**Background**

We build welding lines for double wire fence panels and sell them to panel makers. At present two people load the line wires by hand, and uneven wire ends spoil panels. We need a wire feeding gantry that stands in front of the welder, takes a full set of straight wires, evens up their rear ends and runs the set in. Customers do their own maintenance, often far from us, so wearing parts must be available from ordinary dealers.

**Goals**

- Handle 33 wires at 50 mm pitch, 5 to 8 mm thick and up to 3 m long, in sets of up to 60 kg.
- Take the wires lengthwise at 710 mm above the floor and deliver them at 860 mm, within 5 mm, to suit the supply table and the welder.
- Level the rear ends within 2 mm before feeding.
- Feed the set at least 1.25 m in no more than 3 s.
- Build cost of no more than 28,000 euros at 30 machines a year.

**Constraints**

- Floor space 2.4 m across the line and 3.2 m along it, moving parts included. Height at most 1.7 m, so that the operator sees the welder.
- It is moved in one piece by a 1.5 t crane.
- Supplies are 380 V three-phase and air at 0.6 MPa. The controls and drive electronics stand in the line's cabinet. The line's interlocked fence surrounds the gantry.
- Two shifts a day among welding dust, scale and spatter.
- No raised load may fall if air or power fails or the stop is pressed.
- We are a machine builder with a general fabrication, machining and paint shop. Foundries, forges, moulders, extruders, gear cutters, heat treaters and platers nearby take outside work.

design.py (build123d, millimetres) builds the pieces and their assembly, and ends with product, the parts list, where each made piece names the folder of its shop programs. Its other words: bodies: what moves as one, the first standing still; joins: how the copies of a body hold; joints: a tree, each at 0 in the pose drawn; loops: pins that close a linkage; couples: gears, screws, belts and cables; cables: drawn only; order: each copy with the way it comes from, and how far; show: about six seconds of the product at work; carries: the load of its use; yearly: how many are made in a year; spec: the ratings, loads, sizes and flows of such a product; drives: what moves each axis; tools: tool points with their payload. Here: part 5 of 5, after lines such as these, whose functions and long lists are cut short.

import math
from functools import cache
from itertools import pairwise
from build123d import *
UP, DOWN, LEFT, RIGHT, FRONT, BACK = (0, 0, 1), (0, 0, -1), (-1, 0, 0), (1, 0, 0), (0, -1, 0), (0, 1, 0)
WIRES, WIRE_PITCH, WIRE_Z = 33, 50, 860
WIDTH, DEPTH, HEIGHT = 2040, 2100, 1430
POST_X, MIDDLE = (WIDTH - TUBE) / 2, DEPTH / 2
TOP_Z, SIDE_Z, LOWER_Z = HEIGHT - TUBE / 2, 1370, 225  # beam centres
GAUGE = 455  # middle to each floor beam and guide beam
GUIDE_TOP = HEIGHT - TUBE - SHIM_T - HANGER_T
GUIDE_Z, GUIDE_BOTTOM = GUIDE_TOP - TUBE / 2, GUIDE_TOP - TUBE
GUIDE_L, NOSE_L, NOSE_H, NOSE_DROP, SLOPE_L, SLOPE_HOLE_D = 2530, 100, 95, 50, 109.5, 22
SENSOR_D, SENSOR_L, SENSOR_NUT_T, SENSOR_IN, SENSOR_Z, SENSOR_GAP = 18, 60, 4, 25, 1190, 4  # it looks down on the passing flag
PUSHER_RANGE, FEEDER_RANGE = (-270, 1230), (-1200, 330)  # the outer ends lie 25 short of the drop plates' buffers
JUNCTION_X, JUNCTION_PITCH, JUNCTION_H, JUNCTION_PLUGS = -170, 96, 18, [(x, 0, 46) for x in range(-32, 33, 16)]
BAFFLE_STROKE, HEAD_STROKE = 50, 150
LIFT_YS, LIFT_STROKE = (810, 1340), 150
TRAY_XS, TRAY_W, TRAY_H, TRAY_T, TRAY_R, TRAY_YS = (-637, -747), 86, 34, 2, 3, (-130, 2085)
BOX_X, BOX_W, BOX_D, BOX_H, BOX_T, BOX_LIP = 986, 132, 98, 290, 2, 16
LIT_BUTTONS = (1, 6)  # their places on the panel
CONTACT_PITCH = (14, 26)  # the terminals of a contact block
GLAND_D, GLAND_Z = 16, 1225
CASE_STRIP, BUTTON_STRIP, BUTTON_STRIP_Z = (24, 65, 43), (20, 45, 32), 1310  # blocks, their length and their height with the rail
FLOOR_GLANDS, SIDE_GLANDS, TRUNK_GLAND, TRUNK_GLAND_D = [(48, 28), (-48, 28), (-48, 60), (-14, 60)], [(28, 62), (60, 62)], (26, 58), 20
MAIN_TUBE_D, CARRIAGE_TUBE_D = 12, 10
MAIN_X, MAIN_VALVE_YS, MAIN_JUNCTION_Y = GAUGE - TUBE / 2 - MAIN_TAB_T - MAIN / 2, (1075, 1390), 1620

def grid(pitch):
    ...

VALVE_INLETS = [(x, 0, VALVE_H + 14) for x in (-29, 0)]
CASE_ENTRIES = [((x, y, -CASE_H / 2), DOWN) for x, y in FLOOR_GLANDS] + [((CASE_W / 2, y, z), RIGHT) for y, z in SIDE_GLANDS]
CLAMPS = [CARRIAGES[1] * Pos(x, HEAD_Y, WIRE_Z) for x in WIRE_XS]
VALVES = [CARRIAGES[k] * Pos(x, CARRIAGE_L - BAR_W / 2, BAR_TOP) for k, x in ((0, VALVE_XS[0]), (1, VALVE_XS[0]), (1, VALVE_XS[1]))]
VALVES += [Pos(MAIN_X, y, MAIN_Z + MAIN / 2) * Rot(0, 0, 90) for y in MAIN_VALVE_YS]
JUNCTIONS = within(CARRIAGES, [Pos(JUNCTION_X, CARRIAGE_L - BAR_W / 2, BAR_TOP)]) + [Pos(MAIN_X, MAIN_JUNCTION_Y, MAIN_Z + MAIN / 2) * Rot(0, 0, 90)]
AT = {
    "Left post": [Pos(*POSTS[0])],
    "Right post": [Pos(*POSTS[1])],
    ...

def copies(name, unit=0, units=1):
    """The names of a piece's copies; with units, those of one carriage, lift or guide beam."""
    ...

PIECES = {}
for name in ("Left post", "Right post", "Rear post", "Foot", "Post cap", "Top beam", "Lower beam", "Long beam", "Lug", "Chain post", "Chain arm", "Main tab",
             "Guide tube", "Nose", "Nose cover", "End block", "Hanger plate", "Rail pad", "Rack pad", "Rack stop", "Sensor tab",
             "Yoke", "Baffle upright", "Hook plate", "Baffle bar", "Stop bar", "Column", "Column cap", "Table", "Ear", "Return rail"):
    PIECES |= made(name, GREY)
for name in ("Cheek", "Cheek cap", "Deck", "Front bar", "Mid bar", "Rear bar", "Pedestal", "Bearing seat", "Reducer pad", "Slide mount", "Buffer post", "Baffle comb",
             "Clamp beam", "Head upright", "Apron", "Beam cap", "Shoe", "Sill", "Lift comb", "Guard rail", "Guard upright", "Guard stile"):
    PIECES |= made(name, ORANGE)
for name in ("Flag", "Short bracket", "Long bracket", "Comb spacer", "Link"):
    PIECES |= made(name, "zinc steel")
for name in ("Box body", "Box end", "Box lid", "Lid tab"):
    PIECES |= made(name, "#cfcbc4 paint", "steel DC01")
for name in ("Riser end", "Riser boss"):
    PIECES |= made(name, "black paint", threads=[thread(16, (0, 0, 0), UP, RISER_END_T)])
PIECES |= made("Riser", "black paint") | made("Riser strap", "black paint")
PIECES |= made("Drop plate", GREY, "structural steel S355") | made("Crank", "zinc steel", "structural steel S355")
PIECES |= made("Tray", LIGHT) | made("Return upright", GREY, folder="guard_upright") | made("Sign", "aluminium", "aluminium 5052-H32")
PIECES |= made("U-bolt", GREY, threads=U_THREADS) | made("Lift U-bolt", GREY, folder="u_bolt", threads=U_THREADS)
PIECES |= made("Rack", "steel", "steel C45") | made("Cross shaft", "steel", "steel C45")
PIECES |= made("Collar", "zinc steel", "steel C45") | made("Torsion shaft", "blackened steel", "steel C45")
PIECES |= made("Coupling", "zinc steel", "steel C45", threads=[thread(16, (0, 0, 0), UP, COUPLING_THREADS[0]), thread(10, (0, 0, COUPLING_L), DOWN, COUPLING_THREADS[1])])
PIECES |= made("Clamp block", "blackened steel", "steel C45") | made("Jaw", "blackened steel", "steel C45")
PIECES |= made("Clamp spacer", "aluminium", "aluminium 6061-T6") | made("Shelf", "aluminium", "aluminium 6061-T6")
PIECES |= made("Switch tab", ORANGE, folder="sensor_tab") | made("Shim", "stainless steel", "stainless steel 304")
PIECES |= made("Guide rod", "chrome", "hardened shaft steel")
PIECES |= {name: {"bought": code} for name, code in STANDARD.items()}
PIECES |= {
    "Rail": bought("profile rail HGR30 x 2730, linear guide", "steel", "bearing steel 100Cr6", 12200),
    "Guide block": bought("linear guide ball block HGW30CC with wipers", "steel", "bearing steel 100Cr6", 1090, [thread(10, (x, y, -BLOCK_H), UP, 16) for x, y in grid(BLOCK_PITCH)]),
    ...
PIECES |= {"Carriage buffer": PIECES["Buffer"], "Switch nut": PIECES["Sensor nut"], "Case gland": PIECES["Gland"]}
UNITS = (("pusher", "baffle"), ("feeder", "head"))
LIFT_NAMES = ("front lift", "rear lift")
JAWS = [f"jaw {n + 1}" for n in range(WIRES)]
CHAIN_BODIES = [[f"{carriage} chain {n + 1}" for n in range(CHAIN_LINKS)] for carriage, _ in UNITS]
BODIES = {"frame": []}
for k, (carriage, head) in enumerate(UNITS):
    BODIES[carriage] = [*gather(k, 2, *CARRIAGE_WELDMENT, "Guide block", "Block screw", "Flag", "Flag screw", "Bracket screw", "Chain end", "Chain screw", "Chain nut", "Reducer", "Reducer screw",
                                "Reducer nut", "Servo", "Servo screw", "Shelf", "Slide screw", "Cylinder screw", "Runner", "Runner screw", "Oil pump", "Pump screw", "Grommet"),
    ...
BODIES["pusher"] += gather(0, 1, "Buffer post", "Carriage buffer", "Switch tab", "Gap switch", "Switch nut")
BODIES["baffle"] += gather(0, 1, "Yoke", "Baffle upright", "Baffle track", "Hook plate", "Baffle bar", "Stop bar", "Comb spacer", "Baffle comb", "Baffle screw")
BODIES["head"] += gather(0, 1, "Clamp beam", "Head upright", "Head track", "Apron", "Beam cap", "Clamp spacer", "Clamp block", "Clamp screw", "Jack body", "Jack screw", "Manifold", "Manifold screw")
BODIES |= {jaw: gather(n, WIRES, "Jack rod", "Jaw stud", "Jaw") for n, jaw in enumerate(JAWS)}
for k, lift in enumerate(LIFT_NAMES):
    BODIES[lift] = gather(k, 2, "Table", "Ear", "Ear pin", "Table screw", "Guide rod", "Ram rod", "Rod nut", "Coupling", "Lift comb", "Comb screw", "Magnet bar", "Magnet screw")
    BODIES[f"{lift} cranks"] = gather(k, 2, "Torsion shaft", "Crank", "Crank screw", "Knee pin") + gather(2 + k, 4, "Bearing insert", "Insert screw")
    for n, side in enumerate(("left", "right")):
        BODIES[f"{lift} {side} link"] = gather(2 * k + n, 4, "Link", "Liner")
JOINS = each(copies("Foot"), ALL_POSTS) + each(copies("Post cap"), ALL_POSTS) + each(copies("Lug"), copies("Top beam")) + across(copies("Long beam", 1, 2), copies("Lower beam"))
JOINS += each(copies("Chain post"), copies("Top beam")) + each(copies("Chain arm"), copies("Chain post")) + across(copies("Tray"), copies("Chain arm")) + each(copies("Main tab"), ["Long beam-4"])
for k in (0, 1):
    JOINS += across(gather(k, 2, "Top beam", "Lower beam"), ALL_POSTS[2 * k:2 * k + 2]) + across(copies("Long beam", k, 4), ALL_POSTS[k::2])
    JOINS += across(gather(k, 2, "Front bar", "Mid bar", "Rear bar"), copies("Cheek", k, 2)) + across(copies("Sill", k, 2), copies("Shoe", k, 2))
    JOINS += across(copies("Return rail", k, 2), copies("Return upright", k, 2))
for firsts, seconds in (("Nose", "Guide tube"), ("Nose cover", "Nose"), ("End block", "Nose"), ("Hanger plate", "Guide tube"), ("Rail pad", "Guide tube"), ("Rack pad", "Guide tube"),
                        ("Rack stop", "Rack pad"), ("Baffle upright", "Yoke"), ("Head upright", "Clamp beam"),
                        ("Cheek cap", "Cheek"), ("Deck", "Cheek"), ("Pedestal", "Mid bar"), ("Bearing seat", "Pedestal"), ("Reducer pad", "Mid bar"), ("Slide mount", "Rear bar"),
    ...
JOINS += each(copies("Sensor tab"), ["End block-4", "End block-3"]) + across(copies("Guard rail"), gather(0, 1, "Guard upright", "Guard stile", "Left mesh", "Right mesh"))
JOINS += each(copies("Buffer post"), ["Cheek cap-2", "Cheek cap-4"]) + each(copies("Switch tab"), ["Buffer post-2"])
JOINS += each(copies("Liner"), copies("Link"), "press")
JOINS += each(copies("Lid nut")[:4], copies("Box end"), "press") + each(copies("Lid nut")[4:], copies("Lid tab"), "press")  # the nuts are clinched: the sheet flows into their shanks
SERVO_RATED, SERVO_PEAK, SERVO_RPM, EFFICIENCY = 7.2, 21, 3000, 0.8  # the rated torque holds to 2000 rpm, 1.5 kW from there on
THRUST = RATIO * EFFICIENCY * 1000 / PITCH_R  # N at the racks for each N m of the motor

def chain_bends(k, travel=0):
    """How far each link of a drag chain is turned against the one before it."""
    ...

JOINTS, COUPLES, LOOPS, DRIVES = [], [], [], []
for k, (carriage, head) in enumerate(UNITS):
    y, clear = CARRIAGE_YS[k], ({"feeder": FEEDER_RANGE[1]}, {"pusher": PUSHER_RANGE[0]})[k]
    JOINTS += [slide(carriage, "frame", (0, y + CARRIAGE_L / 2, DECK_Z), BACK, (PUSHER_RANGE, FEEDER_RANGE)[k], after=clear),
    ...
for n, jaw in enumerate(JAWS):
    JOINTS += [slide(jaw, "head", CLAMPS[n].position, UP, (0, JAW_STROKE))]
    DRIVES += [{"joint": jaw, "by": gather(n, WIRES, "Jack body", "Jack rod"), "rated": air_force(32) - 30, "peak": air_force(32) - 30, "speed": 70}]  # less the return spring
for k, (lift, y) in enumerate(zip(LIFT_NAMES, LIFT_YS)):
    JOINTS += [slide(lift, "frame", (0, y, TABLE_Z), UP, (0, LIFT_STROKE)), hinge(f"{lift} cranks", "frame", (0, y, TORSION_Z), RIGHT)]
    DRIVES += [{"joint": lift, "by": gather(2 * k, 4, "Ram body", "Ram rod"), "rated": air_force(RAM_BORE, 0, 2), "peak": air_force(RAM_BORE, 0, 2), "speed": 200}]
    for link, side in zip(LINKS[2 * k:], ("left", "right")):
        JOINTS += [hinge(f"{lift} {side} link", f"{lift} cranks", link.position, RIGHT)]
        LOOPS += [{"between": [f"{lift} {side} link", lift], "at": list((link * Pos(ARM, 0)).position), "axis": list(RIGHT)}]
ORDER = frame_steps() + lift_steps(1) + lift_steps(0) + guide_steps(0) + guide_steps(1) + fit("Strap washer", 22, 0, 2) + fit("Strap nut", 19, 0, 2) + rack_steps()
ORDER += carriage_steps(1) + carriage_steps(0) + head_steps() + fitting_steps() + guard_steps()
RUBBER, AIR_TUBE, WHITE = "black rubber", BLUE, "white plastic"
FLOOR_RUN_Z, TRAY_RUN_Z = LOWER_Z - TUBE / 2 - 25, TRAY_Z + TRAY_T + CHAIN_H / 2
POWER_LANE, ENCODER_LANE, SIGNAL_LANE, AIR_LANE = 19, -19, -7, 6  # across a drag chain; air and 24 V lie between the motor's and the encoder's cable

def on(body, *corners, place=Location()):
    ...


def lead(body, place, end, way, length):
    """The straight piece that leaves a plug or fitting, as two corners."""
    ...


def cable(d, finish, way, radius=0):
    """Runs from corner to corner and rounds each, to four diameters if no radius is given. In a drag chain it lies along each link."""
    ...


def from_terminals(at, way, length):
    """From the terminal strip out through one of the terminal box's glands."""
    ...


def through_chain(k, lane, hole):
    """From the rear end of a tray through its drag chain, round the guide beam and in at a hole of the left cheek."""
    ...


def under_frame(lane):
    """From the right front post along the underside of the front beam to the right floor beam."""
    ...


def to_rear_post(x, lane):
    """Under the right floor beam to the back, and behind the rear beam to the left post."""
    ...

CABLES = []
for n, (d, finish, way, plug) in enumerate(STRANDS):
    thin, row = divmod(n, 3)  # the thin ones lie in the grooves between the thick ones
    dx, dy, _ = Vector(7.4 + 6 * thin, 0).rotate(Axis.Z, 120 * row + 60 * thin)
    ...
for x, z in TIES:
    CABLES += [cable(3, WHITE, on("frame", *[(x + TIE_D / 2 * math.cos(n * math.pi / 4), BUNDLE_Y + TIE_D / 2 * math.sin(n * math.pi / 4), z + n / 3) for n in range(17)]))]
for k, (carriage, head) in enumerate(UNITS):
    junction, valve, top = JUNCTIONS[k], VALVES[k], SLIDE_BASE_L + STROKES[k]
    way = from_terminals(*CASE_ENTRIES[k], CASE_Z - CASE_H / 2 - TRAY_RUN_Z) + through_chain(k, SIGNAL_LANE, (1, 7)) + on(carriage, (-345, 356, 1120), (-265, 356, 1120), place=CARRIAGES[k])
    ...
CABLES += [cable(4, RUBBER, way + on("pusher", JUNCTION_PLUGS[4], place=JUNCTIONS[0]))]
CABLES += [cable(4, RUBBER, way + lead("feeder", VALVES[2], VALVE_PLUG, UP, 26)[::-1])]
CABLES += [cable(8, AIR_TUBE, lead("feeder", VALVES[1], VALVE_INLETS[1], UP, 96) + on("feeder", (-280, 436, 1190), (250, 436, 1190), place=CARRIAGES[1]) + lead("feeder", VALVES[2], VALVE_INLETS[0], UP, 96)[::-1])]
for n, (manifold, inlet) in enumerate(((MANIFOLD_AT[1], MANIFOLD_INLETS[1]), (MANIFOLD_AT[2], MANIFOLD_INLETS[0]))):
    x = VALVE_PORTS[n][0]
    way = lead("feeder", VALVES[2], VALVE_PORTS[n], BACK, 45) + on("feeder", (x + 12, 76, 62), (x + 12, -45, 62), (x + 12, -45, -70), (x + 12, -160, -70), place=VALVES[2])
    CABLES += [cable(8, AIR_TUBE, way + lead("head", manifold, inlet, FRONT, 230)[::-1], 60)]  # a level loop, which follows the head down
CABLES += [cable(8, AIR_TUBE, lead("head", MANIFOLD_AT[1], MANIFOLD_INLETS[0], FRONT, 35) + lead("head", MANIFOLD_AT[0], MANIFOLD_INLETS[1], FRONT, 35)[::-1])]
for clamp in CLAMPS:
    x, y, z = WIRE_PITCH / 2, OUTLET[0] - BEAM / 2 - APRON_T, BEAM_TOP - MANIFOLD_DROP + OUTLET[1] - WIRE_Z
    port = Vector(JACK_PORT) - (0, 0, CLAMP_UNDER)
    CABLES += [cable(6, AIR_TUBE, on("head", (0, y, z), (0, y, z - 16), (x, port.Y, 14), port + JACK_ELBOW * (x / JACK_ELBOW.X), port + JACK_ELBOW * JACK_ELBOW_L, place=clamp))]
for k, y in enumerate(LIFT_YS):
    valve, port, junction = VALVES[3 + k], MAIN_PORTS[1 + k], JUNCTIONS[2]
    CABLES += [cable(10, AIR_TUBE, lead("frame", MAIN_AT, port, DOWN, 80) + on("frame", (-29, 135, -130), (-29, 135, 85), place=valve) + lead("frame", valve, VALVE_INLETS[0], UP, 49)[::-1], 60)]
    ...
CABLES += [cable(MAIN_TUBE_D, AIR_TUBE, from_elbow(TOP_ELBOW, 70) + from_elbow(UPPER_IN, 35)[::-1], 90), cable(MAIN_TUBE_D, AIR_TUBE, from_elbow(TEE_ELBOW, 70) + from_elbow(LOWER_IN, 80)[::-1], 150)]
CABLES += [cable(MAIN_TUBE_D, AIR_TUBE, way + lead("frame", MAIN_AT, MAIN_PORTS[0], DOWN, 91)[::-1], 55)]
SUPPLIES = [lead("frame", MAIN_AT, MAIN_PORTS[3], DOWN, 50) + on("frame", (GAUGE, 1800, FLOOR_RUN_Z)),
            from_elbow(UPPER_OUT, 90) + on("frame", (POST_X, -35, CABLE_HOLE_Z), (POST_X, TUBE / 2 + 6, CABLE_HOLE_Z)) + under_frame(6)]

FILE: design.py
for k, (supply, x) in enumerate(zip(SUPPLIES, (GAUGE, GAUGE + 29))):
    y = DEPTH - 30 - 14 * k
    way = supply + to_rear_post(x, 10 + 12 * k) + on("frame", (-840, DEPTH + 10 + 12 * k, 280), (-912, y, 380), (-912, y, 780), (-895, y, 880), (-912, y, 1080), (-912, y, 1270))
    way += on("frame", (-860, DEPTH + 35 + 12 * k, 1250), (-830, DEPTH + 95 + 12 * k, 1205), (-800, DEPTH + 95 + 12 * k, TRAY_RUN_Z), (TRAY_XS[k] + AIR_LANE, DEPTH + 85, TRAY_RUN_Z)) + through_chain(k, AIR_LANE, (1, -6))
    CABLES += [cable(CARRIAGE_TUBE_D, AIR_TUBE, way + on(UNITS[k][0], (-29, -70, 80), place=VALVES[k]) + lead(UNITS[k][0], VALVES[k], VALVE_INLETS[0], UP, 44)[::-1])]

# Button box, the lifts' junction box and the two limit sensors
BUTTON_WAY = on("frame", (BOX_X, -BOX_T - BUTTON_STRIP[2], BUTTON_STRIP_Z), (BOX_X, -80, BUTTON_STRIP_Z), (BOX_X - 6, -80, GLAND_Z), (POST_X, -15, GLAND_Z), (POST_X, 64, GLAND_Z)) + under_frame(-6)
LIFT_WAY = lead("frame", JUNCTIONS[2], JUNCTION_PLUGS[4], UP, 30) + on("frame", (MAIN_X, 1740, LOWER_Z), (MAIN_X, 1760, FLOOR_RUN_Z - 10), (GAUGE + 14, 1850, FLOOR_RUN_Z))
for n, (d, way, x) in enumerate(((9, BUTTON_WAY, GAUGE + 41), (7, LIFT_WAY, GAUGE + 14))):
    way = way + to_rear_post(x, 34 + 10 * n) + on("frame", (-POST_X + 12 * n, DEPTH + 10, 300), (-POST_X + 12 * n, DEPTH + 50 + 14 * n, 1274))
    way += on("frame", (15 * n - 826, DEPTH + 50 + 14 * n, 1274), (15 * n - 826, DEPTH + 60 + 14 * n, 1118 - 12 * n))
    CABLES += [cable(d, RUBBER, way + from_terminals(*CASE_ENTRIES[2 + n], 62 + 12 * n)[::-1])]
for n, sensor in enumerate(AT["Sensor"]):
    hole = lambda end: (GAUGE + 6 * n - 3, MIDDLE + end * (GUIDE_L / 2 + 33))
    way = lead("frame", sensor, (0, 0, -SENSOR_L - 8), DOWN, 55)
    if n == 0:  # the front one runs inside the guide beam
        way += on("frame", (*hole(-1), GUIDE_TOP + 10), (*hole(-1), GUIDE_Z - 20), (*hole(1), GUIDE_Z - 20))
    way += on("frame", (*hole(1), GUIDE_TOP + 25), (GAUGE, DEPTH + SIDE_GLANDS[n][0], TOP_Z - 30))
    CABLES += [cable(5, RUBBER, way + from_terminals(*CASE_ENTRIES[4 + n], 60)[::-1])]
for n, block_at in enumerate(AT["Contact block"]):  # two cores each; four for the stop button's two channels, and for a lit button's contact and lamp
    for across_x, across_y in grid(CONTACT_PITCH)[:4 if n in (0, *LIT_BUTTONS) else 2]:
        terminal = (block_at * Pos(across_x, across_y, -43)).position
        x, z = BOX_X + math.copysign(BUTTON_STRIP[1] / 2, terminal.X - BOX_X), BUTTON_STRIP_Z + (terminal.Z - BUTTON_STRIP_Z) / 5
        y = across_x / 4 - 14
        CABLES += [cable(2, RUBBER, on("frame", terminal, (terminal.X, -45, terminal.Z), (x + math.copysign(30, x - BOX_X), y, z), (x, y, z)))]


def run(start, end, seconds, **others):
    count = math.ceil(max(abs(b - a) for a, b in zip(start, end)) / 42)
    for n in range(1, count + 1):
        share = (1 - math.cos(math.pi * n / count)) / 2
        move = {joint: a + share * (b - a) for joint, (a, b) in others.items()}
        for k, (a, b) in enumerate(zip(start, end)):
            move[UNITS[k][0]] = travel = a + share * (b - a)
            move |= {link: bend - drawn for link, bend, drawn in zip(CHAIN_BODIES[k], chain_bends(k, travel), chain_bends(k))}
        yield {"move": move, "seconds": round(seconds / count, 3), "steady": True}


# Places of pusher and feeder in the cycle
HOME, LOAD, CATCH, LEVEL, GRIP, FED = (0, 0), (PUSHER_RANGE[0], -500), (-220, -500), (-160, -500), (-160, -1060), (PUSHER_RANGE[1], FEEDER_RANGE[1])

product = {
    "name": "Wire feeding gantry",
    "yearly": 30,
    "pieces": PIECES,
    "bodies": BODIES,
    "joins": JOINS,
    "joints": JOINTS,
    "couples": COUPLES,
    "loops": LOOPS,
    "drives": DRIVES,
    "carries": [{"on": copies("Lift comb"), "newtons": 600}],
    "tools": [{"on": "Clamp beam-1", "at": list(CLAMPS[WIRES // 2].position), "payload_kg": 60}],
    # Supply: the line's cabinet holds the PLC, two 380 V 1.5 kW servo drives (4 A rated, 12 A peak) behind 10 A breakers, the safety relay
    # and a 24 V 5 A supply behind a 4 A fuse. One line connector takes the motors' power and the frame's 6 mm2 earth wire, the other the encoders and the 24 V.
    # Air comes from the line's lockable dump valve and pressure switch into the riser, at 0.6 MPa.
    # Pusher and feeder servo: its drive, then a screened 4 x 1.5 mm2 cable with earth (9 mm) and a screened encoder cable (8 mm), both without a joint through its drag chain.
    # The level axes have no brakes; the drives short the motors' windings when power fails. The terminal box holds 24 V only, and the 13 mm control cable earths it. Baffle, head and clamp valves (two coils each, 24 V 0.13 A)
    # and the slide cylinders' reed switches: PLC outputs and inputs, by that cable, a 7 mm cable in the drag chain and the carriage's junction box.
    # Lift valves and reed switches: the same, by the third junction box. One four-core lead serves a cylinder's two reed switches.
    # Limit sensors (24 V PNP): the drives' outer limit inputs, by 5 mm cables. Gap switch (24 V PNP): both drives' inner limit inputs, by the pusher's junction box.
    # Buttons and lamps (24 V): PLC inputs and outputs, by the 9 mm cable from the button box. The stop button's two channels in that cable open the safety relay,
    # which cuts the valves' 24 V and, once the drives have braked, their torque (STO). The valves then centre and vent every cylinder: the clamps open,
    # and springs set the rod locks of baffle and head, as they do if a tube bursts. Pilot checks hold the lifts, until their bleed buttons let them down.
    # The low guard only keeps people off the carriage's end: the line's interlocked fence stands round the gantry.
    "cables": CABLES,
    "order": ORDER,
    # Wires come in lengthwise under the guard, along the lowered combs and through the funnels of the lowered head; the welder's table carries their far ends.
    # Lifts and head raise them, the baffle's comb comes up under their tails and its stop bar levels them. The lifts drop, the feeder slides forward along the wires
    # and grips, and runs them into the welder while the pusher carries their tails. Then the jaws open, and the welder draws the wires out of the clamps.
    "show": [*run(HOME, LOAD, 0.9, baffle=(0, -BAFFLE_STROKE)),
             {"move": {"head": -HEAD_STROKE}, "seconds": 0.75},
             {"move": {"head": 0, **dict.fromkeys(LIFT_NAMES, LIFT_STROKE)}, "seconds": 0.75},
             *run(LOAD, CATCH, 0.2),
             {"move": {"baffle": 0}, "seconds": 0.25},
             *run(CATCH, LEVEL, 0.2),
             {"move": dict.fromkeys(LIFT_NAMES, 0), "seconds": 0.75},
             *run(LEVEL, GRIP, 0.95),
             {"move": dict.fromkeys(JAWS, 6), "seconds": 0.15},
             *run(GRIP, FED, 2.35),
             {"move": dict.fromkeys(JAWS, 0), "seconds": 0.15}],
    "spec": {"grams": 1000000, "volts": 380, "watts": 3000,
             "loads": [{"on": f"Clamp block-{WIRES // 2 + 1}", "newtons": 150, "way": list(FRONT), "at": list(CLAMPS[WIRES // 2].position)},
                       {"on": "Clamp beam-1", "newtons": round(SERVO_RATED * THRUST), "way": list(FRONT), "at": list(CLAMPS[WIRES // 2].position)}]},
}
